Hello all,

We supply teaching and hospital laboratories, and they keep asking us for a small dry block heater for microtubes. It would hold closed tubes at a set temperature for a set time, without a water bath. We expect to sell 1,500 a year.

Users mix sizes in one run. We need at least 20 places that each take a 1.5 or a 2 ml tube, 12 for 0.5 ml and 8 for 0.2 ml, all at once. The tubes are (lengths without the lid):
- 1.5 and 2 ml: body 10.8 mm, rim 13, length 39 to 40.6, and 17.5 across hinge and thumb tab
- 0.5 ml: 7.9, rim 10, length 30, taper 21°
- 0.2 ml: 6.0, rim 7, length 21, taper 17°

The tops of the lids should stand at least 4 mm above the metal for gloved fingers. Labs will check the temperature with a 6 mm thermometer or a 2.5 mm probe.

It should go from 25 to 100 °C within 20 minutes on 230 V, 50 Hz, drawing no more than 250 W through a standard C14 inlet. If the control fails with the heat on, the metal round the tubes must stay below 150 °C. IEC 61010-1 applies.

Bench space is 240 mm wide and 260 deep, with 135 of height under a shelf, tubes included but not the cord's plug. Mass is 3 kg at most. Tubes get spilled, and everything is wiped with 70% ethanol. People lean on the top (allow 150 N) and shove the cord in (100 N). Keys should need less than 5 N, and the case around them should stay below 50 °C in a 25 °C room.

We are a small instrument workshop. One fitter builds each unit with hand tools, and we can spend 15,000 euros on tooling for the whole product. Factory cost should be about 140 euros.

Regards,
Purchasing

The designer's answer:

**Three tube sizes in one piece of metal**

The brief wants three sizes heated together. Exchangeable blocks, one per size, would not do that, and each would leave an open joint for spills. So I use one fixed aluminium block.

A rectangular block packs a grid better. But the joint between hot metal and case has to be sealed, and a plain cord ring presses evenly only round a circle. A round block can also be turned from bar. I choose Ø125 x 45.

The large tubes set the grid. A lid is 17.5 mm long over hinge and tab, so the pitch is 18. Four rows of five and a front row of four make 24 wells. A fifth well in the front row would come within 2 mm of the small wells there. The segments left round the grid take three arcs of five 0.5 ml wells and a front arc of ten 0.2 ml wells. That is 49 places.

The large wells are plain Ø11.1 bores, because 1.5 and 2 ml tubes share them. The price is an air gap round the tapered end of a 1.5 ml tube, which will warm more slowly. The smaller wells are coned to match their tubes. Two more holes, Ø6.5 and Ø3, take the thermometer and the probe.

**Getting 200 W in**

After drilling, the block is about 452 cm³, or 1.22 kg. Heating it by 75 K takes 1.22 x 0.9 x 75 = 82 kJ. A 100 W heater would need almost 14 minutes before any losses, tubes or the slow last degrees. At 200 W it is 7 minutes, and 8.4 with the mains 10% low. I take 200 W.

Cartridge heaters are the usual rival. The web between large wells is 18 - 11.1 = 6.9 mm, so a 6.5 mm cartridge would leave 0.2 mm a side. Under the wells there is 8.7 mm of floor, which leaves about 1 mm a side. A flat mica disc, Ø88, needs no bore. A 3 mm aluminium plate presses it to the underside with four M4 screws on spring washers, which keep up the pressure as the parts grow and shrink.

Those screws need holes 12 mm deep, more than the floor under a well. They therefore stand between wells, on a radius of 27, where 1.8 mm of metal remains.

A Pt1000 sensor screws into the block. A one-shot thermal fuse is wired in series with the element, so a failed triac cannot keep heating. It opens at 128 °C and holds at 113 °C, above the working 100. It is clipped near the block's rim, 11.5 mm outside the heater, so that it follows the block and not the element.

**Keeping the heat there**

Three phenolic posts lift the block 60 mm off the base. A post conducts less than 0.1 W. The steel M4 screw inside it is the real leak: 0.045 x 12.6 / 62 x 75 = 0.7 W, or about 2 W for three. I accept that for a joint that can be undone from below.

A 6 mm silicone sponge pad lies under the heater and a 3 mm band goes round the block. Both are die cut. The power board stands below, with 42 mm of height between it and the pad. I estimate the pad's underside at 86 °C, still to be tested, so the wires that pass near it are insulated with silicone or PTFE.

**A case within the tooling money**

An injection mould for a case this size would swallow the tooling budget. A folded steel case needs almost no tooling, but a raised round collar would have to be welded on, and it would be hot to touch. Vacuum forming needs one simple tool. I form flame-retardant ABS from 6 mm sheet, which ends at about 3.1 mm, and rout the openings.

Forming asks for draft (4° on the skirt, 3° on the collar), large radii and no bosses. So the fixing points are separate: five sawn ABS lugs are bonded into the skirt, with brass inserts for the case screws, and five turned ABS pillars carry the control board.

The structure is a 2 mm galvanised base, laser cut, with its rear edge folded up to hold the bought inlet and two-pole switch. The push on the cord goes into this flange, and reaches the plastic mainly through the case screws.

**Spills and keys**

The collar stands 2 mm above the block, with a 1.5 mm gap round it. Hot, the block grows only 0.1 mm a side. Below the rim, a 9 mm silicone sponge cord sits in a shallow groove and is squeezed to 6.5 mm. It stops liquid and centres the block.

The controls lie on a 29° slope in front. The panel is kidney-shaped because a straight upper edge would run into the collar. One polycarbonate film covers six tactile switches, the edges of the window pane and the pillar heads. It is hard coated against ethanol and 0.25 mm thick. I estimate 2.3 N to flex the film and 1.3 N for the switch. Film twice as thick would need roughly eight times the first figure.

The formed wall varies, so the pillars hang by their heads in counterbores routed from the panel's face. The 0.1 mm of play over the switches then doesn't depend on the wall.

**Order of assembly**

1. Press nuts, standoffs and earth stud into the base. Fit feet, inlet, switch and power board.
2. With the block face down, fit heater, plate, sensor, fuse, earth lead, pad, posts and band. Turn it over and stretch the seal into its groove.
3. Plug the heater's leads into the power board, set the block on the base and start the post screws from below.
4. Bond lugs and pillars into the shell. Fit control board, film with its window, and warning label.
5. Connect the leads, lower the shell over the seal and drive five screws from below. Tighten the post screws last, once the seal has centred the block.

**Against the brief**

- Places: met, with 24, 15 and 10 against 20, 12 and 8.
- Lids: met. The shortest 1.5 ml tube stands 39 - 35.3 + 0.8 (lid) = 4.5 mm proud, against 4, the small sizes about 6.5.
- Thermometer and probe: met, with 0.5 mm of play each.
- Set temperature and time: there are keys for both; how steadily it holds is to be tested.
- Warm-up in 20 minutes: to be tested with a full block. The sum leaves more than half the time for losses.
- Supply: met, at 200 W of the 250 allowed, through a C14 inlet.
- Failed control, below 150 °C: to be tested. The fuse opens at 128 °C, but it lags the block.
- IEC 61010-1: to be tested.
- Size: met without the cover, at about 210 x 230 on 240 x 260, and 120 high with tubes. The cover has the 15 mm above them, still to be checked.
- Mass: met without the cover, at 2.5 kg, which leaves 0.5 for it.
- Spills: to be tested. The weak place is the rear opening, which the flange overlaps by only 2 mm at the top.
- Ethanol: to be tested on film and case.
- 150 N on top: missed. With no tubes in, a flat hand meets the plastic collar first, which is 2 mm higher than the block and softer when hot; a palm alone fits inside the 128 mm mouth and lands on metal at up to 100 °C. Before release the heater needs a cover that keeps hands off the hot metal and fits under the shelf. The model still lacks this cover. Its seat has to be worked out, since the collar's rounded top leaves a flat less than 1 mm wide, and so do a grip for gloved hands, a material that stands the heat and the ethanol, and a top stiff enough to stay off the lids. Then the collar must be tested hot with the cover on and the 150 N on top. With the load on the block's edge, one post carries about 170 N, or 2.7 MPa at its neck, which is little. The 2 mm base is the softer part, and the post screws' heads clear the bench by only 1.5 mm. Its sag has to be worked out, and the base ribbed if they could touch.
- 100 N on the cord: about 72 MPa across the flange at the foot of the inlet's cut-out, roughly half of yield. The 8 mm strip beside the inlet takes more than its share: with half of the bending it would see about 190 MPa and yield. The split has to be worked out and the flange stiffened to suit, then tested.
- Keys: 3.6 N estimated, to be tested. The 0.1 mm of play is a fine fit for a formed film.
- Case below 50 °C round the keys: to be tested. The collar will be hotter, since only thin sponge and a little air part it from a block at 100 °C, and ABS softens near that temperature. It carries the hot-surface label. Its temperature has to be worked out, and if ABS is too soft there, the sheet must change.
- Cost and tooling: not costed, so 140 and 15,000 euros aren't shown; both need a full sum before release. The formed shell, bonded lugs, laser-cut metal and catalogue parts serve both.
- One fitter with hand tools: served by screws and bonded joints, though the base's nuts, standoffs and stud need a press. That stays open: its supplier has to be asked to fit them. Not timed, so 1,500 a year isn't shown.

A risk and a trade-off remain. A 0.2 ml tube pushed hard into its cone may stick; if it does, the well needs a floor that stops the tip first. And the thermal fuse has to be replaced once it has opened.

design.py (build123d, millimetres) builds the pieces and their assembly, and ends with product, the parts list, where each made piece names the folder of its shop programs. Its other words: bodies: what moves as one, the first standing still; joins: how the copies of a body hold; joints: a tree, each at 0 in the pose drawn; after: joints that move first; holds_by: the pair that keeps a setting, or hand, or load; loose: taken away before the rest moves; flexible: thin and springy; stops: copies that meet at the end of a range; followers: pushed along until they touch; springs: their two ends; order: each copy with the way it comes from, and how far; show: about six seconds of the product at work; along: threaded on before the wire is fixed; prop: only held or worked on; in_place: wound, tied or threaded where it sits; yearly: how many are made in a year; spec: the ratings, loads, sizes and flows of such a product; harnesses: wires and cables with their ends, holds and runs, cut to length. Part 1 of 2:

FILE: design.py
"""Dry block heater for 49 microtubes: 230 V, 200 W, 25 to 100 C."""
import functools
from math import cos, pi, radians, sin, tan

from build123d import *


# Shell. An outline is a chain of tangent arcs (radius, angle) from the middle of its front.
WALL, SKIRT_Z, RIM_Z = 3.1, 4, 115
FRONT_Y, DRAFT, EDGE_R = -146, 4, 16
PLAN = [(250, 8), (81, 77), (285, 24.5), (52, 70.5)]  # the rear corners
DECK_FLAT, DECK = 30, [(280, 18), (20, 53)]  # up the slope and over the crest; the fall behind it
COLLAR_R, COLLAR_DRAFT, RIM_R, BLEND_R = 71, 3, 5, 5
MOUTH_D, MOUTH_R = 128, 1.5
NOTCH_W, NOTCH_Z, ROUTED_R = 66, 49, 3.5  # opening for inlet and switch

# Panel. Its plane is the floor of the recess, with the origin level with the upper keys.
SLOPE, RECESS, RECESS_R = 29, 1.2, 3.5
PANEL = Plane((0, -91.5, 59), (1, 0, 0), (0, -sin(radians(SLOPE)), cos(radians(SLOPE))))
KIDNEY_Y, KIDNEY = -40, [(230, 5), (61, 62), (20, 147)]
KEY_PITCH, KEY_ROW = 17.3, 16.3
KEYS = [(KEY_PITCH * column, -KEY_ROW * row) for column in (1, 2, 3) for row in (0, 1)]
KEY_NAMES = ["time up", "time down", "heat up", "heat down", "run", "stop"]
FILM, KEY_D, KEY_H = 0.254, 12, 0.6
KEY_GAP, KEY_TRAVEL = 0.1, 0.25  # play between film and stem, and the stroke of a PTS645 switch
WINDOW_AT, WINDOW = (-30.5, -5), (59, 16)
PANE, PANE_T, REBATE, OPENING = (63, 20), 1.5, (63.6, 20.6), (60, 17)  # the pane lies on a ledge
STEM_D, KEY_HOLE, SWITCH_H = 3.5, 10, 18  # under the keys
LABEL_Z, LABEL_SIDE, LABEL_T, ADHESIVE = 99, 13, 0.1, 0.08

# Block
BLOCK_D, BLOCK_H, BLOCK_Z, BLOCK_EDGE = 125, 45, 68, 1
WELL_PITCH, LEAD_IN, DRILL_POINT = 18, 0.5, 118
LARGE_D, LARGE_DEPTH = 11.1, 33  # tube 1.5 and tube 2 hole; depth
LARGE = [(WELL_PITCH * (i - (n - 1) / 2), WELL_PITCH * (2 - row)) for row, n in enumerate((5, 5, 5, 5, 4)) for i in range(n)]
MEDIUM_D, MEDIUM_R, MEDIUM_STEP = 8.1, 54, 13  # tube 0.5 hole
SMALL_D, SMALL_R, SMALL_STEP = 6.2, 57, 8  # tube 0.2 hole
MEDIUM_TIP, MEDIUM_DEPTH, MEDIUM_CONE = 3.6, 24, (MEDIUM_D, 11, 21)  # a cone is its bore, the depth at which it starts, and its angle
SMALL_TIP, SMALL_DEPTH, SMALL_CONE = 2.6, 17, (SMALL_D, 4, 17)  # the cone bears before the tube's tip
SEAL_CORD, SEAL_Z, SEAL_GROOVE = 9, 107.5, (7, 0.7)  # under the rim; the collar squeezes it by a quarter, which keeps spills out and centres the block
PROBES = [((WELL_PITCH / 2, WELL_PITCH / 2), 6.5, 28), ((-WELL_PITCH / 2, -WELL_PITCH / 2), 3, 20)]  # thermometer holes; depths


def polar(radius, angles):
    return [(radius * cos(radians(a)), radius * sin(radians(a))) for a in angles]


def cone_depth(cone, d):
    """How far down a coned well has narrowed to d."""
    bore, start, angle = cone
    return start + (bore - d) / 2 / tan(radians(angle / 2))


MEDIUM = polar(MEDIUM_R, [middle + MEDIUM_STEP * i for middle in (-4, 90, 184) for i in range(-2, 3)])
SMALL = polar(SMALL_R, [270 + SMALL_STEP * (i - 4.5) for i in range(10)])

# Heater, protection and insulation under the block
M4_CLEAR, M4_CORE, TAP_DEPTH, CORE_DEPTH, TAP_LEAD_IN = 4.5, 3.3, 10, 12, 1
HEATER_D, HEATER_T, CLAMP_T, WAVE_T = 88, 1.5, 3, 0.5
CLAMPS, POSTS = polar(27, (0, 90, 180, 270)), polar(53, (30, 150, 270))
SENSOR_AT, EARTH_AT, CLIP_AT, LEADS_AT = (-27, -45), (-15, 51), (0, 50), (24, 42)
TAPPED = [*CLAMPS, *POSTS, SENSOR_AT, EARTH_AT, CLIP_AT]
FUSE_D, FUSE_L, FUSE_OFF, CLIP_T, CLIP_W = 5, 20, 8, 0.8, 9
PAD_T, BAND_T, BAND_WRAP, PAD_NOTCH = 6, 3, 359, (68, 36)
CLAMP_Z = BLOCK_Z - HEATER_T - CLAMP_T
BAND_H = SEAL_Z - SEAL_CORD / 2 - CLAMP_Z
POST_D, NECK_D, PAD_HOLE = 14, 10, 9.7  # the pad is stretched over the necks

# Base and what stands on it
FOOT_D, FOOT_H, FOOT_WEB, BASE_T, BEND_R, BASE_GAP = 18, 6, 2.5, 2, 2, 1
FLOOR_Z = FOOT_H + BASE_T
POST_H, NECK_H = BLOCK_Z - FLOOR_Z, HEATER_T + CLAMP_T + PAD_T
FLANGE_Y, FLANGE_W, FLANGE_Z, RELIEF = 76, 72, 51, 2
INLET_X, INLET_CUT, ROCKER_X, ROCKER_CUT, SOCKET_Z = 14, (27.5, 31.5), -20, (13, 19.2), 30
ROCKER_SWING, ROCKER_PIVOT = 24, 0.5
FEET = [(side * x, y) for x, y in ((66, -100), (66, 48)) for side in (1, -1)]
STUD_AT, CLINCH_HOLE = (46, 56), 4.2
TIES, TIE_SLOT, TIE_BRIDGE = [(-30, -76), (30, -76)], (5, 2), 3  # a cable tie goes round each bridge
VENT, VENT_PITCH, VENT_COUNT, VENT_FIELDS = (26, 3), 8, 11, [(-70, -24), (70, -24)]
CASE_HOLE = 3.4  # smaller than the insert, whose face bears on the base
LUG, LUG_L, LUG_HOLE_Y, INSERT_D, INSERT_L, LUG_HOLE = 12, 14, 8, 4, 5, 8
SEAT_W, CEMENT = 18, 0.08  # a lug's seat is routed upright into the leaning skirt, and ends in a ledge

# Inside the mains switch, measured from the rocker's pivot. Each pole has a plunger, which a spring presses on its contact blade
ROCKER_W, ROCKER_UNDER, ROCKER_PLAY, ROCKER_MOUTH = 10, 2, 0.1, 16.8
TRUNNION_D, TRUNNION_L, GUIDE_W, GUIDE_L, POLES = 1.6, 12, 4.4, 8, [(3, 0), (-3, 0)]
SPRING_WIRE, SPRING_COILS, SPRING_FREE, SPRING_FITTED, SPRING_SEAT, SPRING_RATE = 0.35, 8, 7.5, 5.5, 1, 1.7
PLUNGER_D, PLUNGER_L, PLUNGER_Z = 2.6, 5, SPRING_SEAT - SPRING_FITTED
BLADE_L, BLADE_W, BLADE_T, BLADE_SLOPE = 10, 3, 0.5, 15
NOSE_REACH = PLUNGER_L - PLUNGER_D / 2 - PLUNGER_Z
CREST_Z = -(NOSE_REACH * cos(radians(ROCKER_SWING / 2 + BLADE_SLOPE)) + PLUNGER_D / 2) / cos(radians(BLADE_SLOPE))
PLUNGER_LIFT = CREST_Z - PLUNGER_Z + PLUNGER_L

# Boards
PCB_T, STANDOFF = 1.6, 8
POWER_AT, POWER = (0, -11), (76, 64)
POWER_HOLES = [(x * (POWER[0] / 2 - 4), y * (POWER[1] / 2 - 4)) for x in (1, -1) for y in (1, -1)]
PILLAR_D, PILLAR_H, PILLAR_PILOT, PILOT_DEPTH = 6.9, SWITCH_H + KEY_GAP - KEY_H, 2.3, 10
PILLAR_HOLE, HEAD_D, HEAD_T, HEAD_SEAT = 7, 8.8, 1.5, 9
PILLARS = [(-57, 19.5), (57, 19.5), (-40, -27.5), (40, -27.5), (26, 8)]
CONTROL = [(73, -32), (73, 25), (48, 25), (39, 16), (-39, 16), (-48, 25), (-73, 25), (-73, -32)]
LCD, LCD_PITCH, LCD_BEZEL, LCD_SPACER, LCD_HOLE = (80, 36), (75, 31), (71, 24, 7), 4, 2.7
LCD_HOLES = [(WINDOW_AT[0] + x * LCD_PITCH[0] / 2, WINDOW_AT[1] + y * LCD_PITCH[1] / 2) for x in (1, -1) for y in (1, -1)]
LCD_PINS_X = -13

# The user's microtubes, one of each size
CONE_PLAY = 0.14  # a small tube lies on the crests of the milled cone
# across, rim, length, cone's length, tip, depth at which the tip rests, well
TUBES = {"1.5": (10.8, 13, 40, 18, 3.6, LARGE_DEPTH + (LARGE_D - 3.6) / 2 / tan(radians(DRILL_POINT / 2)), LARGE[8]),
         "0.5": (7.9, 10, 30, 13, 3, MEDIUM_DEPTH + (MEDIUM_TIP - 3) / 2 / tan(radians(DRILL_POINT / 2)), MEDIUM[12]),
         "0.2": (6, 7, 21, 11, 2.7, cone_depth(SMALL_CONE, 2.7 + CONE_PLAY), SMALL[4])}

UP, DOWN = (Align.CENTER, Align.CENTER, Align.MIN), (Align.CENTER, Align.CENTER, Align.MAX)


def chain(start, arcs, inset=0):
    """The right half of an outline."""
    end, heading, edges = Vector(0, start + inset), Vector(1, 0), []
    with BuildLine(mode=Mode.PRIVATE):
        for radius, angle in arcs:
            edges.append(JernArc(end, heading, radius - inset, angle).edge())
            end, heading = edges[-1] @ 1, edges[-1] % 1
    return edges


def outline(start, arcs, inset=0):
    edges = chain(start, arcs, inset)
    end, heading = edges[-1] @ 1, edges[-1] % 1
    with BuildSketch(mode=Mode.PRIVATE) as face:
        with BuildLine():
            add(edges)
            mirror(about=Plane.YZ)
            if abs(heading.Y) < 1e-6:
                Line(end, (-end.X, end.Y))
            else:
                TangentArc(end, (-end.X, end.Y), tangent=heading)
        make_face()
    return face.sketch


def lean(z):
    """How far the skirt has leant in at that height."""
    return (z - SKIRT_Z) * tan(radians(DRAFT))


def collar_r(z):
    return COLLAR_R + (RIM_Z - z) * tan(radians(COLLAR_DRAFT))


@functools.cache
def case_form(inset, bottom):
    """The case as a solid, inset under its outer skin."""
    with BuildPart(mode=Mode.PRIVATE) as form:
        with BuildSketch(Plane.XY.offset(bottom)):
            add(outline(FRONT_Y, PLAN, inset + lean(bottom)))
        extrude(amount=RIM_Z, taper=DRAFT)
        with BuildSketch(Plane.YZ):
            with BuildLine():
                nose, brow = (Plane.YZ.to_local_coords(PANEL.from_local_coords((0, y, RECESS - inset))) for y in (-120, DECK_FLAT))
                edge = Line(nose, brow)
                for radius, angle in DECK:
                    edge = JernArc(edge @ 1, edge % 1, radius - inset, -angle)
                fall = PolarLine(edge @ 1, 150, direction=edge % 1)
                Polyline(fall @ 1, (0, -100), nose)
            make_face()
        extrude(amount=150, both=True, mode=Mode.INTERSECT)
        fillet(form.edges(Select.NEW), EDGE_R - inset)
        with Locations(Location((0, 0, NOTCH_Z), (0, 0, 90))):
            Cone(collar_r(NOTCH_Z) - inset, collar_r(RIM_Z - inset) - inset, RIM_Z - inset - NOTCH_Z, align=UP)
        fillet(form.edges(Select.NEW), BLEND_R + inset)
        fillet(form.edges().sort_by(Axis.Z)[-1], RIM_R - inset)
        with BuildSketch(PANEL.offset(-inset)):
            add(outline(KIDNEY_Y, KIDNEY, -inset * tan(pi / 8)))
        extrude(amount=2 * RECESS, taper=-45, mode=Mode.SUBTRACT)
        fillet(form.edges(Select.NEW), RECESS_R - inset)
    return form.part


def lug_seats():
    with BuildSketch(mode=Mode.PRIVATE) as seats:
        with Locations([Pos(0, 0, -FLOOR_Z) * place * Pos(0, -CEMENT) for place in LUGS]):
            RectangleRounded(SEAT_W, LUG_L, ROUTED_R, align=(Align.CENTER, Align.MIN))
    return seats.sketch


@functools.cache
def make_shell():
    with BuildPart() as shell:
        add(case_form(0, SKIRT_Z))
        add(case_form(WALL, 0), mode=Mode.SUBTRACT)
        with Locations((0, 0, RIM_Z)):
            Hole(MOUTH_D / 2, 2 * WALL)
        fillet(shell.faces().sort_by(Axis.Z)[-1].inner_wires().edges(), MOUTH_R)
        with BuildSketch(PANEL):
            with Locations(WINDOW_AT):
                RectangleRounded(*OPENING, ROUTED_R)
            with Locations(KEYS):
                Circle(KEY_HOLE / 2)
        extrude(amount=2 * WALL, both=True, mode=Mode.SUBTRACT)
        with Locations(PANEL), Locations(PILLARS):
            CounterBoreHole(PILLAR_HOLE / 2, HEAD_SEAT / 2, HEAD_T, 2 * WALL)
        with BuildSketch(PANEL), Locations(WINDOW_AT):
            RectangleRounded(*REBATE, ROUTED_R)
        extrude(amount=PANE_T, both=True, mode=Mode.SUBTRACT)
        with BuildSketch(Plane.XZ.offset(-FLANGE_Y)):
            RectangleRounded(NOTCH_W, 2 * NOTCH_Z, ROUTED_R)
        extrude(amount=10, both=True, mode=Mode.SUBTRACT)
        extrude(lug_seats(), amount=FLOOR_Z + LUG, mode=Mode.SUBTRACT)
    return shell.part


def make_lug():
    """Cemented into its seat in the skirt, up against the ledge; takes a case screw."""
    with BuildPart() as lug:
        Box(LUG, LUG_L, LUG, align=(Align.CENTER, Align.MIN, Align.MIN))
        with Locations((0, LUG_HOLE_Y)):
            add(drilled(INSERT_D, LUG_HOLE), rotation=(180, 0, 0), mode=Mode.SUBTRACT)
    return lug.part


def make_tube(outer, bore, height, align=UP):
    with BuildPart() as tube:
        Cylinder(outer / 2, height, align=align)
        Hole(bore / 2)
    return tube.part


def make_pillar():
    """Carries the control board. It hangs by its head in a counterbore, so neither the wall's thickness nor the cement sets the keys' play."""
    with BuildPart() as pillar:
        Cylinder(PILLAR_D / 2, PILLAR_H, align=UP)
        with Locations((0, 0, PILLAR_H)):
            Cylinder(HEAD_D / 2, HEAD_T, align=DOWN)
        add(drilled(PILLAR_PILOT, PILOT_DEPTH), rotation=(180, 0, 0), mode=Mode.SUBTRACT)
    return pillar.part


def make_overlay():
    """Film with six pillow-embossed keys."""
    with BuildPart() as overlay:
        with BuildSketch():
            add(outline(KIDNEY_Y, KIDNEY, 0.3))
            with Locations(WINDOW_AT):
                RectangleRounded(*WINDOW, 2, mode=Mode.SUBTRACT)
        extrude(amount=FILM)
        for z, mode in ((FILM, Mode.ADD), (0, Mode.SUBTRACT)):
            with Locations([(x, y, z) for x, y in KEYS]):
                Cone(KEY_D / 2 + KEY_H, KEY_D / 2, KEY_H, align=UP, mode=mode)
    return overlay.part


def make_pane():
    with BuildPart() as pane:
        with BuildSketch():
            RectangleRounded(*PANE, ROUTED_R)
        extrude(amount=PANE_T)
    return pane.part


def drilled(d, depth, lead_in=0, cone=None):
    """The room of a drilled hole under z = 0, with its point; a cone leads down to it from a wider bore."""
    r = d / 2
    side = [(r, -lead_in)]
    if cone:
        bore, start, _ = cone
        side = [(bore / 2, -lead_in), (bore / 2, -start), (r, -cone_depth(cone, d))]
    with BuildPart(mode=Mode.PRIVATE) as hole:
        with BuildSketch(Plane.XZ):
            rim = [(side[0][0] + lead_in, 0)] if lead_in else []
            Polygon((0, 0), *rim, *side, (r, -depth), (0, -depth - r / tan(radians(DRILL_POINT / 2))), align=None)
        revolve()
    return hole.part


def make_block():
    with BuildPart() as block:
        Cylinder(BLOCK_D / 2, BLOCK_H, align=UP)
        chamfer(block.edges().filter_by(GeomType.CIRCLE), BLOCK_EDGE)
        with BuildSketch(Plane.XZ), Locations((BLOCK_D / 2, SEAL_Z - BLOCK_Z)):
            Rectangle(2 * SEAL_GROOVE[1], SEAL_GROOVE[0])
        revolve(mode=Mode.SUBTRACT)
        wells = [(LARGE, drilled(LARGE_D, LARGE_DEPTH, LEAD_IN)), (MEDIUM, drilled(MEDIUM_TIP, MEDIUM_DEPTH, LEAD_IN, MEDIUM_CONE)),
                 (SMALL, drilled(SMALL_TIP, SMALL_DEPTH, LEAD_IN, SMALL_CONE)), *(([at], drilled(d, depth, LEAD_IN)) for at, d, depth in PROBES)]
        for places, well in wells:
            with Locations([(x, y, BLOCK_H) for x, y in places]):
                add(well, mode=Mode.SUBTRACT)
        with Locations(TAPPED):  # M4
            add(drilled(M4_CORE, CORE_DEPTH, TAP_LEAD_IN), rotation=(180, 0, 0), mode=Mode.SUBTRACT)
            Cylinder(2, TAP_DEPTH, align=UP, mode=Mode.SUBTRACT)
    return block.part


def make_clamp_plate(thickness=CLAMP_T):
    with BuildPart() as plate:
        Cylinder(HEATER_D / 2, thickness, align=UP)
        with Locations(CLAMPS):
            Hole(M4_CLEAR / 2)
    return plate.part


def make_post():
    """Stands the hot block off the base; its shoulder carries the insulating pad."""
    with BuildPart() as post:
        Cylinder(POST_D / 2, POST_H - NECK_H, align=UP)
        Cylinder(NECK_D / 2, POST_H, align=UP)
        Hole(M4_CLEAR / 2)
    return post.part


def make_pad():
    with BuildPart() as pad:
        with BuildSketch():
            Circle(BLOCK_D / 2 + BAND_T)
            with Locations((0, PAD_NOTCH[1])):
                RectangleRounded(PAD_NOTCH[0], BLOCK_D, 4, align=(Align.CENTER, Align.MIN), mode=Mode.SUBTRACT)
            with Locations(*POSTS, *CLAMPS, SENSOR_AT):
                Circle(PAD_HOLE / 2, mode=Mode.SUBTRACT)
        extrude(amount=PAD_T)
    return pad.part


def make_band():
    with BuildPart() as band:
        with BuildSketch(Plane.XZ):
            with Locations((BLOCK_D / 2, 0)):
                Rectangle(BAND_T, BAND_H, align=Align.MIN)
        revolve(revolution_arc=BAND_WRAP)
    return band.part


def lug_places():
    """One at the front and two on each side, facing in."""
    front, _, side, _ = chain(FRONT_Y, PLAN, WALL + lean(FOOT_H) + CEMENT)
    spots = [(front @ 0, front % 0)] + [(side @ t, side % t) for t in (0.1, 0.8)]
    spots += [(Vector(-p.X, p.Y), Vector(way.X, -way.Y)) for p, way in spots[1:]]
    return [Plane((p.X, p.Y, FLOOR_Z), way, (0, 0, 1)).location for p, way in spots]


LUGS = lug_places()
CASE_SCREWS = [tuple((place * Pos(0, LUG_HOLE_Y)).position)[:2] for place in LUGS]
STANDOFFS = [(POWER_AT[0] + x, POWER_AT[1] + y) for x, y in POWER_HOLES]


def make_base():
    bend_y, outer = FLANGE_Y - BEND_R - BASE_T, BEND_R + BASE_T
    with BuildPart() as base:
        with BuildSketch():
            add(outline(FRONT_Y, PLAN, WALL + BASE_GAP))
            with Locations((0, bend_y)):
                Rectangle(FLANGE_W + 2 * RELIEF, 20, align=(Align.CENTER, Align.MIN), mode=Mode.SUBTRACT)
                with GridLocations(FLANGE_W + RELIEF, 0, 2, 1):
                    SlotOverall(4 * RELIEF, RELIEF, rotation=90, mode=Mode.SUBTRACT)
            for places, d in (([*FEET, *STANDOFFS], CLINCH_HOLE), (POSTS, M4_CLEAR), (CASE_SCREWS, CASE_HOLE), ([STUD_AT], 4)):
                with Locations(places):
                    Circle(d / 2, mode=Mode.SUBTRACT)
            with Locations(VENT_FIELDS), GridLocations(0, VENT_PITCH, 1, VENT_COUNT):
                SlotOverall(*VENT, mode=Mode.SUBTRACT)
            with Locations(TIES), GridLocations(0, TIE_BRIDGE + TIE_SLOT[1], 1, 2):
                SlotOverall(*TIE_SLOT, mode=Mode.SUBTRACT)
        extrude(amount=BASE_T)
        with BuildSketch(Plane.YZ):
            with Locations((bend_y, outer)):
                Circle(outer)
                Circle(BEND_R, mode=Mode.SUBTRACT)
                Rectangle(outer, outer, align=(Align.MIN, Align.MAX), mode=Mode.INTERSECT)
            with Locations((FLANGE_Y, outer)):
                Rectangle(BASE_T, FLANGE_Z - FOOT_H - outer, align=(Align.MAX, Align.MIN))
        extrude(amount=FLANGE_W / 2, both=True)
        fillet(base.edges().filter_by(Axis.Y).group_by(Axis.Z)[-1], 3)
        with BuildSketch(Plane.XZ.offset(-FLANGE_Y)):
            for x, cut in ((INLET_X, INLET_CUT), (ROCKER_X, ROCKER_CUT)):
                with Locations((x, SOCKET_Z - FOOT_H)):
                    Rectangle(*cut)
        extrude(amount=BASE_T, mode=Mode.SUBTRACT)
    return base.part


def make_power_board():
    with BuildPart() as board:
        with BuildSketch():
            RectangleRounded(*POWER, 2)
            with Locations(POWER_HOLES):
                Circle(1.6, mode=Mode.SUBTRACT)
        extrude(amount=PCB_T)
    return board.part


def make_control_board():
    with BuildPart() as board:
        with BuildSketch() as plan:
            Polygon(*CONTROL, align=None)
            fillet(plan.vertices(), 3)
            for places, d in ((PILLARS, 3.2), (LCD_HOLES, LCD_HOLE)):
                with Locations(places):
                    Circle(d / 2, mode=Mode.SUBTRACT)
        extrude(amount=PCB_T)
    return board.part


# Bought units and standard parts


def make_heater():
    with BuildPart() as heater:
        add(make_clamp_plate(HEATER_T))
        with Locations((*LEADS_AT, HEATER_T)):  # the tab from which its leads leave
            Cylinder(6, HEATER_T, align=DOWN)
            Cylinder(3.5, HEATER_T + CLAMP_T, align=DOWN)
    return heater.part


def make_sensor():
    with BuildPart() as sensor:
        with BuildSketch():
            RegularPolygon(3.5, 6, major_radius=False)
        extrude(amount=5)
        Cylinder(2, 8, align=DOWN)
    return sensor.part


def make_fuse():
    with BuildPart() as fuse:
        Cylinder(FUSE_D / 2, FUSE_L, rotation=(0, 90, 0))
        fillet(fuse.edges().filter_by(GeomType.CIRCLE), 1)
    return fuse.part


def make_fuse_clip():
    """A P-clip: its legs lie on z = 0, and its loop closes round the fuse."""
    with BuildPart() as clip:
        with BuildSketch(Plane.YZ):
            with Locations((-CLIP_W / 2, 0)):
                Rectangle(CLIP_W / 2 + FUSE_OFF, 2 * CLIP_T, align=Align.MIN)
            with Locations((FUSE_OFF, FUSE_D / 2 + CLIP_T)):
                Circle(FUSE_D / 2 + CLIP_T)
                Circle(FUSE_D / 2, mode=Mode.SUBTRACT)
        extrude(amount=CLIP_W / 2, both=True)
        Hole(M4_CLEAR / 2)
    return clip.part


def make_seal():
    """Stretched into the block's groove, before the collar squeezes it."""
    with BuildPart() as seal:
        Torus(BLOCK_D / 2 - SEAL_GROOVE[1] + SEAL_CORD / 2, SEAL_CORD / 2)
    return seal.part


def make_display():
    """On its spacers, z = 0 at the control board."""
    with BuildPart() as lcd:
        with Locations((0, 0, LCD_SPACER)):
            Box(*LCD, PCB_T, align=UP)
            with GridLocations(*LCD_PITCH, 2, 2):
                Hole(LCD_HOLE / 2)
        with Locations((0, 0, LCD_SPACER + PCB_T)):
            Box(*LCD_BEZEL, align=UP)
        with BuildSketch(lcd.faces().sort_by(Axis.Z)[-1]):
            RectangleRounded(64.5, 16, 1)
        extrude(amount=-0.5, mode=Mode.SUBTRACT)
        with Locations((LCD_PINS_X, LCD_PITCH[1] / 2)):  # 16-pin header
            Box(40.6, 2.5, LCD_SPACER, align=UP)
    return lcd.part


def make_key_switch():
    with BuildPart() as switch:
        Box(6, 6, 3.5, align=UP)
        with GridLocations(0, 4.5, 1, 2):
            Box(9, 0.7, 0.3, align=UP)
        with Locations((0, 0, 3.5)):
            Hole(STEM_D / 2 + 0.05, 2 + KEY_TRAVEL)
    return switch.part


def make_key_stem():
    with BuildPart() as stem:
        with Locations((0, 0, SWITCH_H)):
            Cylinder(STEM_D / 2, SWITCH_H - 1.5, align=DOWN)
        fillet(stem.edges().sort_by(Axis.Z)[-1], 0.5)
    return stem.part


def snap_in(cut, rim, depth, tabs):
    """A panel unit's bezel, body, catches and 4.8 mm tabs; the panel's face is z = 0."""
    w, h = cut[0] - 0.2, cut[1] - 0.2
    with BuildPart(mode=Mode.PRIVATE) as unit:
        with BuildSketch():
            RectangleRounded(cut[0] + 2 * rim, cut[1] + 2 * rim, 1.5)
        extrude(amount=2)
        Box(w, h, depth, align=DOWN)
        with BuildSketch(Plane.YZ):
            Polygon((h / 2, -BASE_T), (h / 2, -BASE_T - 5), (h / 2 + 0.6, -BASE_T), align=None)
            mirror(about=Plane.YZ)
        extrude(amount=3, both=True)
        with Locations([(x, y, -depth) for x, y in tabs]):
            Box(0.8, 4.8, 7, align=DOWN)
    return unit.part


INLET_DEPTH, INLET_TABS = 22, {"L": (7, -8), "N": (-7, 3), "PE": (0, 9)}
ROCKER_DEPTH, ROCKER_TABS = 13, {"L in": (3.5, -4), "N in": (-3.5, -4), "L out": (3.5, 4), "N out": (-3.5, 4)}


def make_inlet():
    """IEC 60320 C14, with a drawer for a 5 x 20 fuse."""
    with BuildPart() as inlet:
        add(snap_in(INLET_CUT, 1.6, INLET_DEPTH, INLET_TABS.values()))
        with BuildSketch(Plane.XY.offset(2)) as mouth:
            with Locations((0, 5.5)):
                Rectangle(24.4, 16.4)
            chamfer(mouth.vertices().group_by(Axis.Y)[-1], 5)
        extrude(amount=-17, mode=Mode.SUBTRACT)
        for x, y, length in ((7, 3.5, 12), (-7, 3.5, 12), (0, 7.5, 15)):
            with Locations((x, y, -15)):
                Box(2, 4, length, align=UP)
        with Locations((0, -10, 2)):
            Box(24, 9, 0.8, align=UP)
    return inlet.part


def gable(width, slope, under, z=0):
    """The three corners of a ridge that falls to both sides, so far under one whose crest is at z."""
    return [(y, z - under / cos(radians(slope)) - abs(y) * tan(radians(slope))) for y in (-width / 2, 0, width / 2)]


def make_mains_switch():
    """Two ledges stop the rocker; the blades lie in the well between them."""
    with BuildPart() as switch:
        add(snap_in(ROCKER_CUT, 1, ROCKER_DEPTH, ROCKER_TABS.values()))
        with BuildSketch(Plane.YZ), Locations((0, ROCKER_PIVOT)):
            for width, *floor in ((ROCKER_MOUTH, ROCKER_SWING / 2, ROCKER_UNDER), (BLADE_L, BLADE_SLOPE, BLADE_T, CREST_Z)):
                Polygon(*gable(width, *floor), (width / 2, 2), (-width / 2, 2), align=None)
        extrude(amount=ROCKER_W / 2 + ROCKER_PLAY, both=True, mode=Mode.SUBTRACT)
        with Locations((0, 0, ROCKER_PIVOT)):
            Cylinder((TRUNNION_D + ROCKER_PLAY) / 2, TRUNNION_L + 2 * ROCKER_PLAY, rotation=(0, 90, 0), mode=Mode.SUBTRACT)
    return switch.part


def make_rocker():
    """About its pivot."""
    with BuildPart() as rocker:
        with BuildSketch(Plane.YZ):
            Circle(8.2)
            Polygon((-9, -ROCKER_UNDER), (9, -ROCKER_UNDER), (9, 4), (0, 3), (-9, 4), align=None, mode=Mode.INTERSECT)
        extrude(amount=ROCKER_W / 2, both=True)
        Cylinder(TRUNNION_D / 2, TRUNNION_L, rotation=(0, 90, 0))
        Box(ROCKER_W, GUIDE_W, GUIDE_L, align=DOWN)
        with Locations((0, 0, SPRING_SEAT)), Locations(POLES):
            Cylinder((PLUNGER_D + ROCKER_PLAY) / 2, SPRING_SEAT + GUIDE_L, align=DOWN, mode=Mode.SUBTRACT)
    return rocker.part


def make_plunger():
    with BuildPart() as plunger:
        Cylinder(PLUNGER_D / 2, PLUNGER_L - PLUNGER_D / 2, align=DOWN)
        with Locations((0, 0, PLUNGER_D / 2 - PLUNGER_L)):
            Sphere(PLUNGER_D / 2)
    return plunger.part


def make_contact_blade():
    """The plunger climbs to its crest, and snaps the rocker over as it runs down the far side."""
    with BuildPart() as blade:
        with BuildSketch(Plane.YZ):
            Polygon(*gable(BLADE_L, BLADE_SLOPE, BLADE_T, CREST_Z), *gable(BLADE_L, BLADE_SLOPE, 0, CREST_Z)[::-1], align=None)
        extrude(amount=BLADE_W / 2, both=True)
    return blade.part


def make_foot():
    with BuildPart() as foot:
        Cone(FOOT_D / 2 - 1, FOOT_D / 2, FOOT_H, align=UP)
        Hole(1.6)
        Cylinder(4, FOOT_H - FOOT_WEB, align=UP, mode=Mode.SUBTRACT)
    return foot.part


def make_label():
    """As it lies on the collar."""
    low, high = LABEL_Z - LABEL_SIDE, LABEL_Z + LABEL_SIDE
    with BuildPart() as label:
        with BuildSketch(Plane.XZ):
            with Locations((ADHESIVE, 0)):
                Polygon((collar_r(low), low), (collar_r(low) + LABEL_T, low), (collar_r(high) + LABEL_T, high), (collar_r(high), high), align=None)
        revolve()
        with BuildSketch(Plane.XZ) as sign:
            with Locations((0, LABEL_Z)):
                RegularPolygon(LABEL_SIDE / 3 ** 0.5, 3, rotation=90)
            fillet(sign.vertices(), 0.6)
        extrude(amount=2 * COLLAR_R, mode=Mode.INTERSECT)
    return label.part


def make_microtube(d, rim, length, cone, tip):
    """Closed, standing on its tip."""
    r, skin = d / 2, d / 16
    with BuildPart() as tube:
        with BuildSketch(Plane.XZ):
            Polygon((0, 0), (tip / 2, 0), (r, cone), (r, length - 1.2), (rim / 2, length - 1.2), (rim / 2, length + 0.8), (0, length + 0.8),
                    (0, length), (r - skin, length), (r - skin, cone), (tip / 2 - skin, skin), (0, skin), align=None)
        revolve()
        with BuildSketch(Plane.XY.offset(length)):  # thumb tab and hinge
            SlotOverall(1.35 * rim, 0.4 * rim, rotation=90)
        extrude(amount=0.8)
    return tube.part


def make_screw(d, length, head, height, socket=False):
    with BuildPart() as screw:
        Cylinder(head / 2, height, align=UP)
        fillet(screw.edges().sort_by(Axis.Z)[-1], height * (0.1 if socket else 0.5))
        Cylinder(d / 2, length, align=DOWN)
        with BuildSketch(Plane.XY.offset(height)):
            if socket:
                RegularPolygon(0.375 * d, 6, major_radius=False)
            else:
                Rectangle(d, d / 5)
                Rectangle(d / 5, d)
        extrude(amount=-height / 2, mode=Mode.SUBTRACT)
    return screw.part


def make_nut(d, flats, height):
    with BuildPart() as nut:
        with BuildSketch():
            RegularPolygon(flats / 2, 6, major_radius=False)
            Circle(d / 2, mode=Mode.SUBTRACT)
        extrude(amount=height)
    return nut.part


def make_clinch_nut():
    with BuildPart() as nut:
        Cylinder(3.15, 1.5, align=UP)
        Cylinder(CLINCH_HOLE / 2, 0.9, align=DOWN)
        Hole(1.5)
    return nut.part


def make_stud():
    with BuildPart() as stud:
        Cylinder(2, 12, align=UP)
    return stud.part

FLIP = Rot(180, 0, 0)
ON_PANEL = PANEL.location
ON_BOARD = ON_PANEL * Pos(0, 0, -PILLAR_H)
ON_INLET, ON_SWITCH = (Plane((x, FLANGE_Y, SOCKET_Z), (-1, 0, 0), (0, 1, 0)).location for x in (INLET_X, ROCKER_X))
ON_PIVOT = ON_SWITCH * Pos(0, 0, ROCKER_PIVOT)
ON_ROCKER = ON_PIVOT * Rot(ROCKER_SWING / 2, 0, 0)
POWER_Z, LOCK_T, NUT_H = FOOT_H + STANDOFF, 0.5, 3.2
EARTH_Z = (FLOOR_Z, FLOOR_Z + LOCK_T + NUT_H)
FUSE_AT = (CLIP_AT[0], CLIP_AT[1] + FUSE_OFF, BLOCK_Z - FUSE_D / 2 - CLIP_T)  # at the rim, away from the heater
TUBE_AT = {size: (*well, BLOCK_Z + BLOCK_H - depth) for size, (*_, depth, well) in TUBES.items()}

if __name__ == "__main__":
    lug, pillar, post, foot, clinch = make_lug(), make_pillar(), make_post(), make_foot(), make_clinch_nut()
    switch, stem = make_key_switch(), make_key_stem()
    spring, plunger, blade = make_tube(PLUNGER_D, PLUNGER_D - 2 * SPRING_WIRE, SPRING_FITTED), make_plunger(), make_contact_blade()
    m3x6, m4x8, m4x12 = make_screw(3, 6, 5.6, 2.4), make_screw(4, 8, 8, 3.1), make_screw(4, 12, 8, 3.1)
    m4x70, m25x10, tapping = make_screw(4, 70, 7, 4, True), make_screw(2.5, 10, 5, 2.1), make_screw(2.9, 9.5, 5.5, 2.4)
    wave, lock, m4_nut, m25_nut = make_tube(9, 4.3, WAVE_T), make_tube(8, 4.3, LOCK_T), make_nut(4, 7, NUT_H), make_nut(2.5, 5, 2)
    standoff, spacer, insert = make_tube(CLINCH_HOLE, 3, STANDOFF), make_tube(5, LCD_HOLE, LCD_SPACER), make_tube(INSERT_D, 3, INSERT_L, DOWN)
    assembly = Compound(children=[
        Pos(0, 0, FOOT_H) * make_base(),  # Base-1
        *[Pos(*at, FLOOR_Z) * clinch for at in FEET],  # Clinch nut
        *[Pos(*at) * foot for at in FEET],  # Foot
        *[Pos(*at, FOOT_H - FOOT_WEB) * FLIP * m3x6 for at in FEET],  # Foot screw
        Pos(*STUD_AT, FOOT_H) * make_stud(),  # Earth stud-1
        *[Pos(*STUD_AT, z) * lock for z in EARTH_Z],  # Lock washer
        *[Pos(*STUD_AT, z + LOCK_T) * m4_nut for z in EARTH_Z],  # Earth nut
        *[Pos(*at, FOOT_H) * standoff for at in STANDOFFS],  # Standoff
        Pos(*POWER_AT, POWER_Z) * make_power_board(),  # Power board-1
        *[Pos(*at, POWER_Z + PCB_T) * m3x6 for at in STANDOFFS],  # Power board screw
        ON_INLET * make_inlet(),  # Mains inlet-1
        ON_SWITCH * make_mains_switch(),  # Mains switch-1
        ON_ROCKER * make_rocker(),  # Rocker-1
        *[ON_ROCKER * Pos(*at, PLUNGER_Z) * spring for at in POLES],  # Rocker spring
        *[ON_ROCKER * Pos(*at, PLUNGER_Z) * plunger for at in POLES],  # Plunger
        *[ON_PIVOT * Pos(*at) * blade for at in POLES],  # Contact blade
        Pos(0, 0, BLOCK_Z) * make_block(),  # Block-1
        Pos(0, 0, BLOCK_Z - HEATER_T) * make_heater(),  # Heater-1
        Pos(0, 0, CLAMP_Z) * make_clamp_plate(),  # Clamp plate-1
        *[Pos(*at, CLAMP_Z) * FLIP * wave for at in CLAMPS],  # Clamp washer
        *[Pos(*at, CLAMP_Z - WAVE_T) * FLIP * m4x12 for at in CLAMPS],  # Clamp screw
        Pos(*SENSOR_AT, BLOCK_Z) * FLIP * make_sensor(),  # Sensor-1
        Pos(FUSE_AT) * make_fuse(),  # Thermal fuse-1
        Pos(*CLIP_AT, BLOCK_Z) * Rot(0, 180, 0) * make_fuse_clip(),  # Fuse clip-1
        Pos(*CLIP_AT, BLOCK_Z - 2 * CLIP_T) * FLIP * wave,  # Clip washer-1
        Pos(*CLIP_AT, BLOCK_Z - 2 * CLIP_T - WAVE_T) * FLIP * m4x8,  # Clip screw-1
        Pos(*EARTH_AT, BLOCK_Z) * FLIP * lock,  # Lock washer-3
        Pos(*EARTH_AT, BLOCK_Z - LOCK_T) * FLIP * m4x8,  # Earth screw-1
        Pos(0, 0, CLAMP_Z - PAD_T) * make_pad(),  # Insulating pad-1
        Pos(0, 0, CLAMP_Z) * Rot(0, 0, 135) * make_band(),  # Insulating band-1
        Pos(0, 0, SEAL_Z) * make_seal(),  # Collar seal-1
        *[Pos(*at, FLOOR_Z) * post for at in POSTS],  # Post
        *[Pos(*at, FOOT_H) * FLIP * wave for at in POSTS],  # Post washer
        *[Pos(*at, FOOT_H - WAVE_T) * FLIP * m4x70 for at in POSTS],  # Post screw
        Pos() * make_shell(),  # Shell-1
        *[place * lug for place in LUGS],  # Lug
        *[Pos(*at, FLOOR_Z) * FLIP * insert for at in CASE_SCREWS],  # Insert
        *[Pos(*at, FOOT_H) * FLIP * m3x6 for at in CASE_SCREWS],  # Case screw
        ON_PANEL * make_overlay(),  # Overlay-1
        ON_PANEL * Pos(*WINDOW_AT, -PANE_T) * make_pane(),  # Window pane-1
        make_label(),  # Warning label-1
        *[ON_BOARD * Pos(*at) * pillar for at in PILLARS],  # Pillar
        ON_BOARD * Pos(0, 0, -PCB_T) * make_control_board(),  # Control board-1
        *[ON_BOARD * Pos(*at, -PCB_T) * FLIP * tapping for at in PILLARS],  # Control board screw
        *[ON_BOARD * Pos(*at) * switch for at in KEYS],  # Key switch
        *[ON_BOARD * Pos(*at) * stem for at in KEYS],  # Key stem
        ON_BOARD * Pos(*WINDOW_AT) * make_display(),  # Display-1
        *[ON_BOARD * Pos(*at) * spacer for at in LCD_HOLES],  # Display spacer
        *[ON_BOARD * Pos(*at, LCD_SPACER + PCB_T) * m25x10 for at in LCD_HOLES],  # Display screw
        *[ON_BOARD * Pos(*at, -PCB_T) * FLIP * m25_nut for at in LCD_HOLES],  # Display nut
        Pos(TUBE_AT["1.5"]) * make_microtube(*TUBES["1.5"][:5]),  # Large tube-1
        Pos(TUBE_AT["0.5"]) * Rot(0, 0, 90) * make_microtube(*TUBES["0.5"][:5]),  # Medium tube-1
        Pos(TUBE_AT["0.2"]) * make_microtube(*TUBES["0.2"][:5]),  # Small tube-1
    ])


def copies(name, count):
    return [f"{name}-{i + 1}" for i in range(count)]


def put(names, way, travel):
    return {"put": [names] if isinstance(names, str) else names, "from": list(way), "travel": travel}


def point(place, *at):
    return list((place * Pos(*at)).position)


def spades(copy, place, depth, tabs):
    pins = {name: point(place, *at, -depth - 1) for name, at in tabs.items()}
    return {"on": copy, "by": "spade 4.8", "at": [sum(v) / len(pins) for v in zip(*pins.values())], "out": [0, -1, 0], "pins": pins}


def ring(copy, at, out, row):
    return {"on": copy, "by": "ring M4", "at": list(at), "out": out, "row": list(row)}


def leads(copy, at, out, row):
    return {"on": copy, "by": "lead", "at": list(at), "out": list(out), "row": row, "pitch": 2}


def tie(at, along):
    return {"tie": "Base-1", "at": [*at, FLOOR_Z + 1.8], "along": along}


def plug(board, ref):
    return {"board": f"{board} board-1", "ref": ref}


def under_rim(size):
    return point(Pos(TUBE_AT[size]), 0, 0, TUBES[size][2] - 1)


def pick(tabs, *names):
    return dict(zip(("L", "N") if len(names) > 1 else names, (tabs[name] for name in names)))


ABOVE, BELOW, BEHIND, OUT, IN = (0, 0, 1), (0, 0, -1), (0, 1, 0), tuple(PANEL.z_dir), tuple(-PANEL.z_dir)
TUBE_NAMES = {"1.5": "Large tube", "0.5": "Medium tube", "0.2": "Small tube"}
VOLTS, WATTS = 230, 200
AMPS = round(WATTS / VOLTS, 2)
ROCKER_PRESS = (6, 3.7)  # where a finger meets the rocker's face, from its pivot
ROCKER_CURVE = [[0, 0], [0.5, 5.6], [9.5, 4.4], [12, 1.2], [14.5, -1.6], [23.5, -2.7], [ROCKER_SWING, 5]]
CLICK = [item for i in (1, 2) for item in (f"Rocker spring-{i}", [f"Plunger-{i}", f"Contact blade-{i}"])]
KEY_UNIT = "tactile switch 6 x 6 x 18, 1.3 N, stroke 0.25"
ROCKER_UNIT = f"rocker switch, 2-pole, 250 V 6 A, 5 N, snap-in 19 x 13 (its springs: free length {SPRING_FREE}, {SPRING_COILS} active coils, {SPRING_RATE} N/mm)"

product = {
    "name": "Dry block heater for microtubes",
    "yearly": 1500,
    "pieces": {
        "Shell": {"folder": "shell", "material": "ABS V0", "finish": "#e6e6e3 plastic"},
        "Lug": {"folder": "lug", "material": "ABS", "finish": "#e6e6e3 plastic"},
        "Pillar": {"folder": "pillar", "material": "ABS", "finish": "#e6e6e3 plastic"},
        "Overlay": {"folder": "overlay", "material": "PC", "finish": "#6f8bd0 plastic", "flexible": True},
        "Window pane": {"folder": "pane", "material": "PC", "finish": "clear"},
        "Block": {"folder": "block", "material": "aluminium 6061-T6", "finish": "black anodised"},
        "Clamp plate": {"folder": "clamp_plate", "material": "aluminium 5052-H32", "finish": "aluminium"},
        "Post": {"folder": "post", "material": "phenolic laminate", "finish": "brown plastic"},
        "Insulating pad": {"folder": "pad", "material": "silicone", "finish": "black rubber"},  # closed-cell silicone foam
        "Insulating band": {"folder": "band", "material": "silicone", "finish": "black rubber"},  # closed-cell silicone foam, wrapped round the block
        "Base": {"folder": "base", "material": "galvanised steel DX51D", "finish": "zinc steel"},
        "Power board": {"folder": "power_board", "material": "FR4", "finish": "green plastic"},
        "Control board": {"folder": "control_board", "material": "FR4", "finish": "green plastic"},
        "Heater": {"bought": "mica heater disc 88 mm, 230 V 200 W", "material": "mica sheet", "finish": "stainless steel", "grams": 35},  # in a steel sheath, earthed by the block
        "Sensor": {"bought": "Pt1000 temperature sensor, screw-in M4", "material": "stainless steel 304", "finish": "stainless steel", "grams": 3,
                   "threads": [{"male": True, "d": 4, "pitch": 0.7, "from": [0, 0, 0], "to": [0, 0, -8]}]},
        "Thermal fuse": {"bought": "thermal fuse 128 C (holds 113 C) 250 V 10 A, in a silicone sleeve", "material": "silicone", "finish": "white rubber", "grams": 2},
        "Fuse clip": {"bought": "aluminium P-clip 5 mm", "material": "aluminium 5052-H32", "finish": "aluminium", "grams": 1},
        "Collar seal": {"bought": f"closed-cell silicone sponge cord ring 120 x {SEAL_CORD}", "material": "silicone", "finish": "black rubber", "grams": 9},
        "Display": {"bought": "LCD module 16 x 2 with LED backlight, 5 V 0.1 W", "finish": "#cdd6da plastic", "grams": 32},
        "Key switch": {"bought": KEY_UNIT, "finish": "black plastic", "grams": 0.3},
        "Key stem": {"bought": KEY_UNIT, "finish": "black plastic", "grams": 0.1},
        "Mains inlet": {"bought": "IEC C14 inlet with fuse T2A 5 x 20, 250 V 10 A, snap-in", "material": "PA6", "finish": "black plastic", "grams": 16},
        "Mains switch": {"bought": ROCKER_UNIT, "material": "PA6", "finish": "black plastic", "grams": 4},
        "Rocker": {"bought": ROCKER_UNIT, "material": "PA6", "finish": "black plastic", "grams": 1},
        "Rocker spring": {"bought": ROCKER_UNIT, "material": "spring steel", "finish": "steel", "grams": 0.05},
        "Plunger": {"bought": ROCKER_UNIT, "material": "PA6", "finish": "white plastic", "grams": 0.03},
        "Contact blade": {"bought": ROCKER_UNIT, "material": "brass C260", "finish": "brass", "grams": 0.13},
        "Foot": {"bought": "screw-on rubber foot 18 x 6", "material": "rubber", "finish": "black rubber", "grams": 2},  # the screw bears on a moulded-in steel washer
        "Warning label": {"bought": "self-adhesive label ISO 7010 W017, 13 mm", "material": "PET", "finish": "#e3b800 plastic", "grams": 0.02},
        "Display spacer": {"bought": f"nylon spacer 5 x {LCD_HOLE} x {LCD_SPACER}", "material": "PA6", "finish": "white plastic", "grams": 0.05},
        "Lock washer": {"bought": "toothed lock washer DIN 6798 A4.3", "material": "spring steel", "finish": "zinc steel", "grams": 0.1},
        **{name: {"bought": size} for size, names in {
            "CLINCH M3": ["Clinch nut"], "STANDOFF M3x8": ["Standoff"], "STUD M4x12": ["Earth stud"], "INSERT M3x5": ["Insert"],
            "ISO7045 M3x6": ["Power board screw", "Case screw", "Foot screw"], "ISO7045 M4x8": ["Clip screw", "Earth screw"],
            "ISO7045 M4x12": ["Clamp screw"], "ISO4762 M4x70": ["Post screw"], "ISO7045 M2.5x10": ["Display screw"], "TAPPING 2.9x9.5": ["Control board screw"],
            "DIN137 M4": ["Clamp washer", "Clip washer", "Post washer"],
            "ISO4032 M4": ["Earth nut"], "ISO4032 M2.5": ["Display nut"]}.items() for name in names},
        **{name: {"bought": f"microtube {size} ml", "material": "PP medical", "finish": "clear", "grams": 0.7 * float(size), "prop": True} for size, name in TUBE_NAMES.items()},
    },
    "bodies": {"frame": [], "rocker": ["Rocker-1", *copies("Rocker spring", 2)], **{f"plunger {i}": [f"Plunger-{i}"] for i in (1, 2)},
               **{key: [stem] for key, stem in zip(KEY_NAMES, copies("Key stem", 6))},
               **{name.lower(): [f"{name}-1"] for name in TUBE_NAMES.values()}},
    "joins": [
        *[[name, "Base-1", "press"] for name in (*copies("Clinch nut", 4), *copies("Standoff", 4), "Earth stud-1")],
        ["Mains inlet-1", "Base-1", "snap"], ["Mains switch-1", "Base-1", "snap"], ["Insulating band-1", "Block-1", "glue"],
        ["Fuse clip-1", "Thermal fuse-1", "clamp"],
        *[[name, "Shell-1", "glue"] for name in (*copies("Lug", 5), *copies("Pillar", 5), "Overlay-1", "Warning label-1")],
        *[[insert, lug, "press"] for insert, lug in zip(copies("Insert", 5), copies("Lug", 5))],  # knurled, and melted in
        ["Window pane-1", "Overlay-1", "glue"],
        *[[name, "Control board-1", "solder"] for name in (*copies("Key switch", 6), "Display-1")],
    ],
    "joints": [
        {"name": "power", "type": "hinge", "on": "frame", "moves": "rocker", "at": point(ON_SWITCH, 0, 0, ROCKER_PIVOT), "axis": [1, 0, 0],
         "range": [0, ROCKER_SWING], "holds_by": ["Plunger-1", "Contact blade-1"]},
        *[{"name": f"plunger {i}", "type": "slide", "on": "rocker", "moves": f"plunger {i}", "at": point(ON_ROCKER, *at, PLUNGER_Z), "axis": list(Plane(ON_ROCKER).z_dir),
           "range": [0, PLUNGER_LIFT]} for i, at in enumerate(POLES, 1)],
        *[{"name": key, "type": "slide", "on": "frame", "moves": key, "at": point(ON_BOARD, *at, 2), "axis": list(IN), "range": [0, KEY_TRAVEL]} for key, at in zip(KEY_NAMES, KEYS)],
        *[{"name": name.lower(), "type": "slide", "on": "frame", "moves": name.lower(), "at": list(TUBE_AT[size]), "axis": list(ABOVE), "range": [0, TUBES[size][2]], "loose": True}
          for size, name in TUBE_NAMES.items()],
    ],
    "stops": [*[{"joint": "power", "at": end, "between": ["Rocker-1", "Mains switch-1"]} for end in (0, ROCKER_SWING)],
              *[{"joint": key, "at": KEY_TRAVEL, "between": [f"Key stem-{i + 1}", f"Key switch-{i + 1}"]} for i, key in enumerate(KEY_NAMES)]],
    "followers": [{"joint": f"plunger {i}", "between": [f"Plunger-{i}", f"Contact blade-{i}"], "toward": -1} for i in (1, 2)],
    "springs": [{"copy": f"Rocker spring-{i}", "from": ["rocker", point(ON_ROCKER, *at, SPRING_SEAT)], "to": [f"plunger {i}", point(ON_ROCKER, *at, PLUNGER_Z)]} for i, at in enumerate(POLES, 1)],
    "order": [
        {"put": ["Base-1"]}, put(copies("Clinch nut", 4), ABOVE, 10), put([*copies("Standoff", 4), "Earth stud-1"], BELOW, 20),
        put(copies("Foot", 4), BELOW, 10), put(copies("Foot screw", 4), BELOW, 15),
        put("Mains inlet-1", BEHIND, 35), put(["Mains switch-1", "Rocker-1", *copies("Rocker spring", 2), *copies("Plunger", 2), *copies("Contact blade", 2)], BEHIND, 30),
        put("Power board-1", ABOVE, 60), put(copies("Power board screw", 4), ABOVE, 20), put("Lock washer-1", ABOVE, 20), put("Earth nut-1", ABOVE, 20),
        {"group": "hot", "steps": [
            {"put": ["Block-1"]}, put("Heater-1", BELOW, 10), put("Clamp plate-1", BELOW, 10), put(copies("Clamp washer", 4), BELOW, 10), put(copies("Clamp screw", 4), BELOW, 20),
            put("Sensor-1", BELOW, 20), {"group": "cut-out", "steps": [{"put": ["Fuse clip-1"]}, put("Thermal fuse-1", (1, 0, 0), 20)]},
            put("@cut-out", BELOW, 15), put("Clip washer-1", BELOW, 10), put("Clip screw-1", BELOW, 20),
            put("Lock washer-3", BELOW, 15), put("Earth screw-1", BELOW, 20), put("Insulating pad-1", BELOW, 15), put(copies("Post", 3), BELOW, 20),
            {"put": ["Insulating band-1"], "in_place": "wound"}, put("Collar seal-1", ABOVE, 15)]},
        put("@hot", ABOVE, 60), put("Lock washer-2", ABOVE, 20), put("Earth nut-2", ABOVE, 20), put(copies("Post washer", 3), BELOW, 10), put(copies("Post screw", 3), BELOW, 80),
        {"group": "top", "steps": [
            {"put": ["Shell-1"]}, put(copies("Lug", 5), BELOW, 25), put(copies("Insert", 5), BELOW, 15), put(copies("Pillar", 5), OUT, 25),
            {"group": "panel", "steps": [
                {"put": ["Control board-1"]}, *[put([f"Key switch-{i + 1}", f"Key stem-{i + 1}"], OUT, 20) for i in range(6)],
                put(copies("Display spacer", 4), OUT, 10), put("Display-1", OUT, 20), put(copies("Display screw", 4), OUT, 20), put(copies("Display nut", 4), IN, 10)]},
            put("@panel", IN, 85), put(copies("Control board screw", 5), IN, 60),
            {"group": "membrane", "steps": [{"put": ["Overlay-1"]}, put("Window pane-1", IN, 5)]},
            put("@membrane", OUT, 10), put("Warning label-1", (0, -1, 0), 10)]},
        put("@top", ABOVE, 120), put(copies("Case screw", 5), BELOW, 15),
        put([f"{name}-1" for name in TUBE_NAMES.values()], ABOVE, 40),
    ],
    "harnesses": [
        {"name": "Inlet", "after": "Mains switch-1",
         "ends": {"inlet": spades("Mains inlet-1", ON_INLET, INLET_DEPTH, pick(INLET_TABS, "L", "N")), "switch": spades("Mains switch-1", ON_SWITCH, ROCKER_DEPTH, pick(ROCKER_TABS, "L in", "N in"))},
         "runs": [["inlet", 70, [0, 27, 24], "switch"]],
         "wires": [["L_FUSED", "inlet.L", "switch.L", "0.75 mm2 brown", AMPS], ["N_IN", "inlet.N", "switch.N", "0.75 mm2 blue", AMPS]]},
        {"name": "Mains", "after": "Power board screw-1",  # arches up to the hot pad under the heater
         "ends": {"switch": spades("Mains switch-1", ON_SWITCH, ROCKER_DEPTH, pick(ROCKER_TABS, "L out", "N out")), "board": plug("Power", "J1")},
         "runs": [["switch", 55, [-20, 24, 50], "board"]],
         "wires": [["L", "switch.L", "board.1", "0.75 mm2 silicone brown", AMPS], ["N", "switch.N", "board.2", "0.75 mm2 silicone blue", AMPS]]},
        {"name": "Earth", "after": "Power board screw-1",
         "ends": {"inlet": spades("Mains inlet-1", ON_INLET, INLET_DEPTH, pick(INLET_TABS, "PE")), "stud": ring("Earth stud-1", (*STUD_AT, FLOOR_Z), [-0.5, -0.87, 0], ABOVE)},
         "runs": [["inlet", 75, [28, 28, 30], "stud"]], "wires": [["PE", "inlet.PE", "stud.1", "0.75 mm2 green-yellow"]]},
        {"name": "Block earth", "after": "@hot",
         "ends": {"block": {**ring("Earth screw-1", (*EARTH_AT, BLOCK_Z), [-0.96, -0.28, 0], BELOW), "after": "Clip screw-1"}, "stud": ring("Earth stud-1", (*STUD_AT, EARTH_Z[1]), [-0.8, 0.6, 0], ABOVE)},
         "runs": [["block", 160, [-32, 47, 55], [-38, 58, 30], [-28, 64, 12], [10, 66, 10], "stud"]], "wires": [["PE", "block.1", "stud.1", "0.75 mm2 silicone green-yellow"]]},
        {"name": "Heater", "after": "@hot",  # long enough to plug in before the block is lowered; all four leads end in the plug, with no splice
         "ends": {"board": plug("Power", "J2"), "heater": leads("Heater-1", (*LEADS_AT, CLAMP_Z), BELOW, [1, 0, 0]),
                  "fuse": leads("Thermal fuse-1", Vector(FUSE_AT) + (FUSE_L / 2, 0, 0), (1, 0, 0), [0, 1, 0])},
         "holds": {"fork": {"at": [26, 33, 51], "along": [0, -1, 0]}},
         "runs": [["heater", 20, "fork"], ["fuse", 43, [17, 57, 59], [25, 50, 52], "fork"],
                  {"via": ["fork", 130, [34, 14, 48], [52, -4, 44], [46, -26, 46], [24, -22, 50], [19, -8, 53], "board"], "cover": "sleeve"}],
         "wires": [[net, start, end, f"AWG22 PTFE 600 V {colour}", AMPS] for net, start, end, colour in (
             ("L", "board.1", "fuse.1", "brown"), ("FUSED", "fuse.2", "board.3", "brown"), ("HEAT", "board.5", "heater.1", "white"), ("N", "heater.2", "board.7", "blue"))]},
        # The two leads to the control board are sleeved against the mains side, and let the shell be laid beside the base.
        {"name": "Sensor", "after": "Post screw-1",
         "ends": {"sensor": leads("Sensor-1", (*SENSOR_AT, BLOCK_Z - 5), BELOW, [1, 0, 0]), "board": plug("Control", "J2")},
         "holds": {"tie": tie(TIES[0], [-1, 0, 0])},
         "runs": [{"via": ["sensor", 85, [-24, -52, 35], [-16, -70, 14], "tie", 190, [-66, -74, 11], [-78, -94, 13], [-56, -114, 11], [-28, -112, 11], [-24, -92, 11], [-44, -88, 11], "board"], "cover": "sleeve"}],
         "wires": [["SENSE", "sensor.1", "board.1", "AWG26 PTFE red", 0.001], ["GND", "sensor.2", "board.2", "AWG26 PTFE white", 0.001]]},
        {"name": "Link", "after": "Post screw-1",
         "ends": {"power": plug("Power", "J3"), "control": plug("Control", "J1")},
         "holds": {"tie": tie(TIES[1], [1, 0, 0])},
         "runs": [{"via": ["power", 75, [10, -50, 34], [16, -70, 14], "tie", 190, [70, -72, 11], [82, -92, 12], [56, -118, 11], [26, -116, 11], [16, -90, 11], "control"], "cover": "sleeve"}],
         "wires": [[net, f"power.{pin}", f"control.{pin}", f"AWG26 {colour}", 0.07] for pin, (net, colour) in enumerate((("+5V", "red"), ("GND", "black"), ("FIRE", "yellow")), 1)]},
    ],
    "show": [
        {"move": {"power": ROCKER_SWING}, "seconds": 0.5}, {"light": True, "seconds": 0.5},
        {"move": {name.lower(): TUBES[size][2] for size, name in TUBE_NAMES.items()}, "seconds": 1.5}, {"move": {name.lower(): 0 for name in TUBE_NAMES.values()}, "seconds": 1.5},
        *[{"move": {key: to}, "seconds": 0.3} for key in KEY_NAMES for to in (KEY_TRAVEL, 0)],
    ],
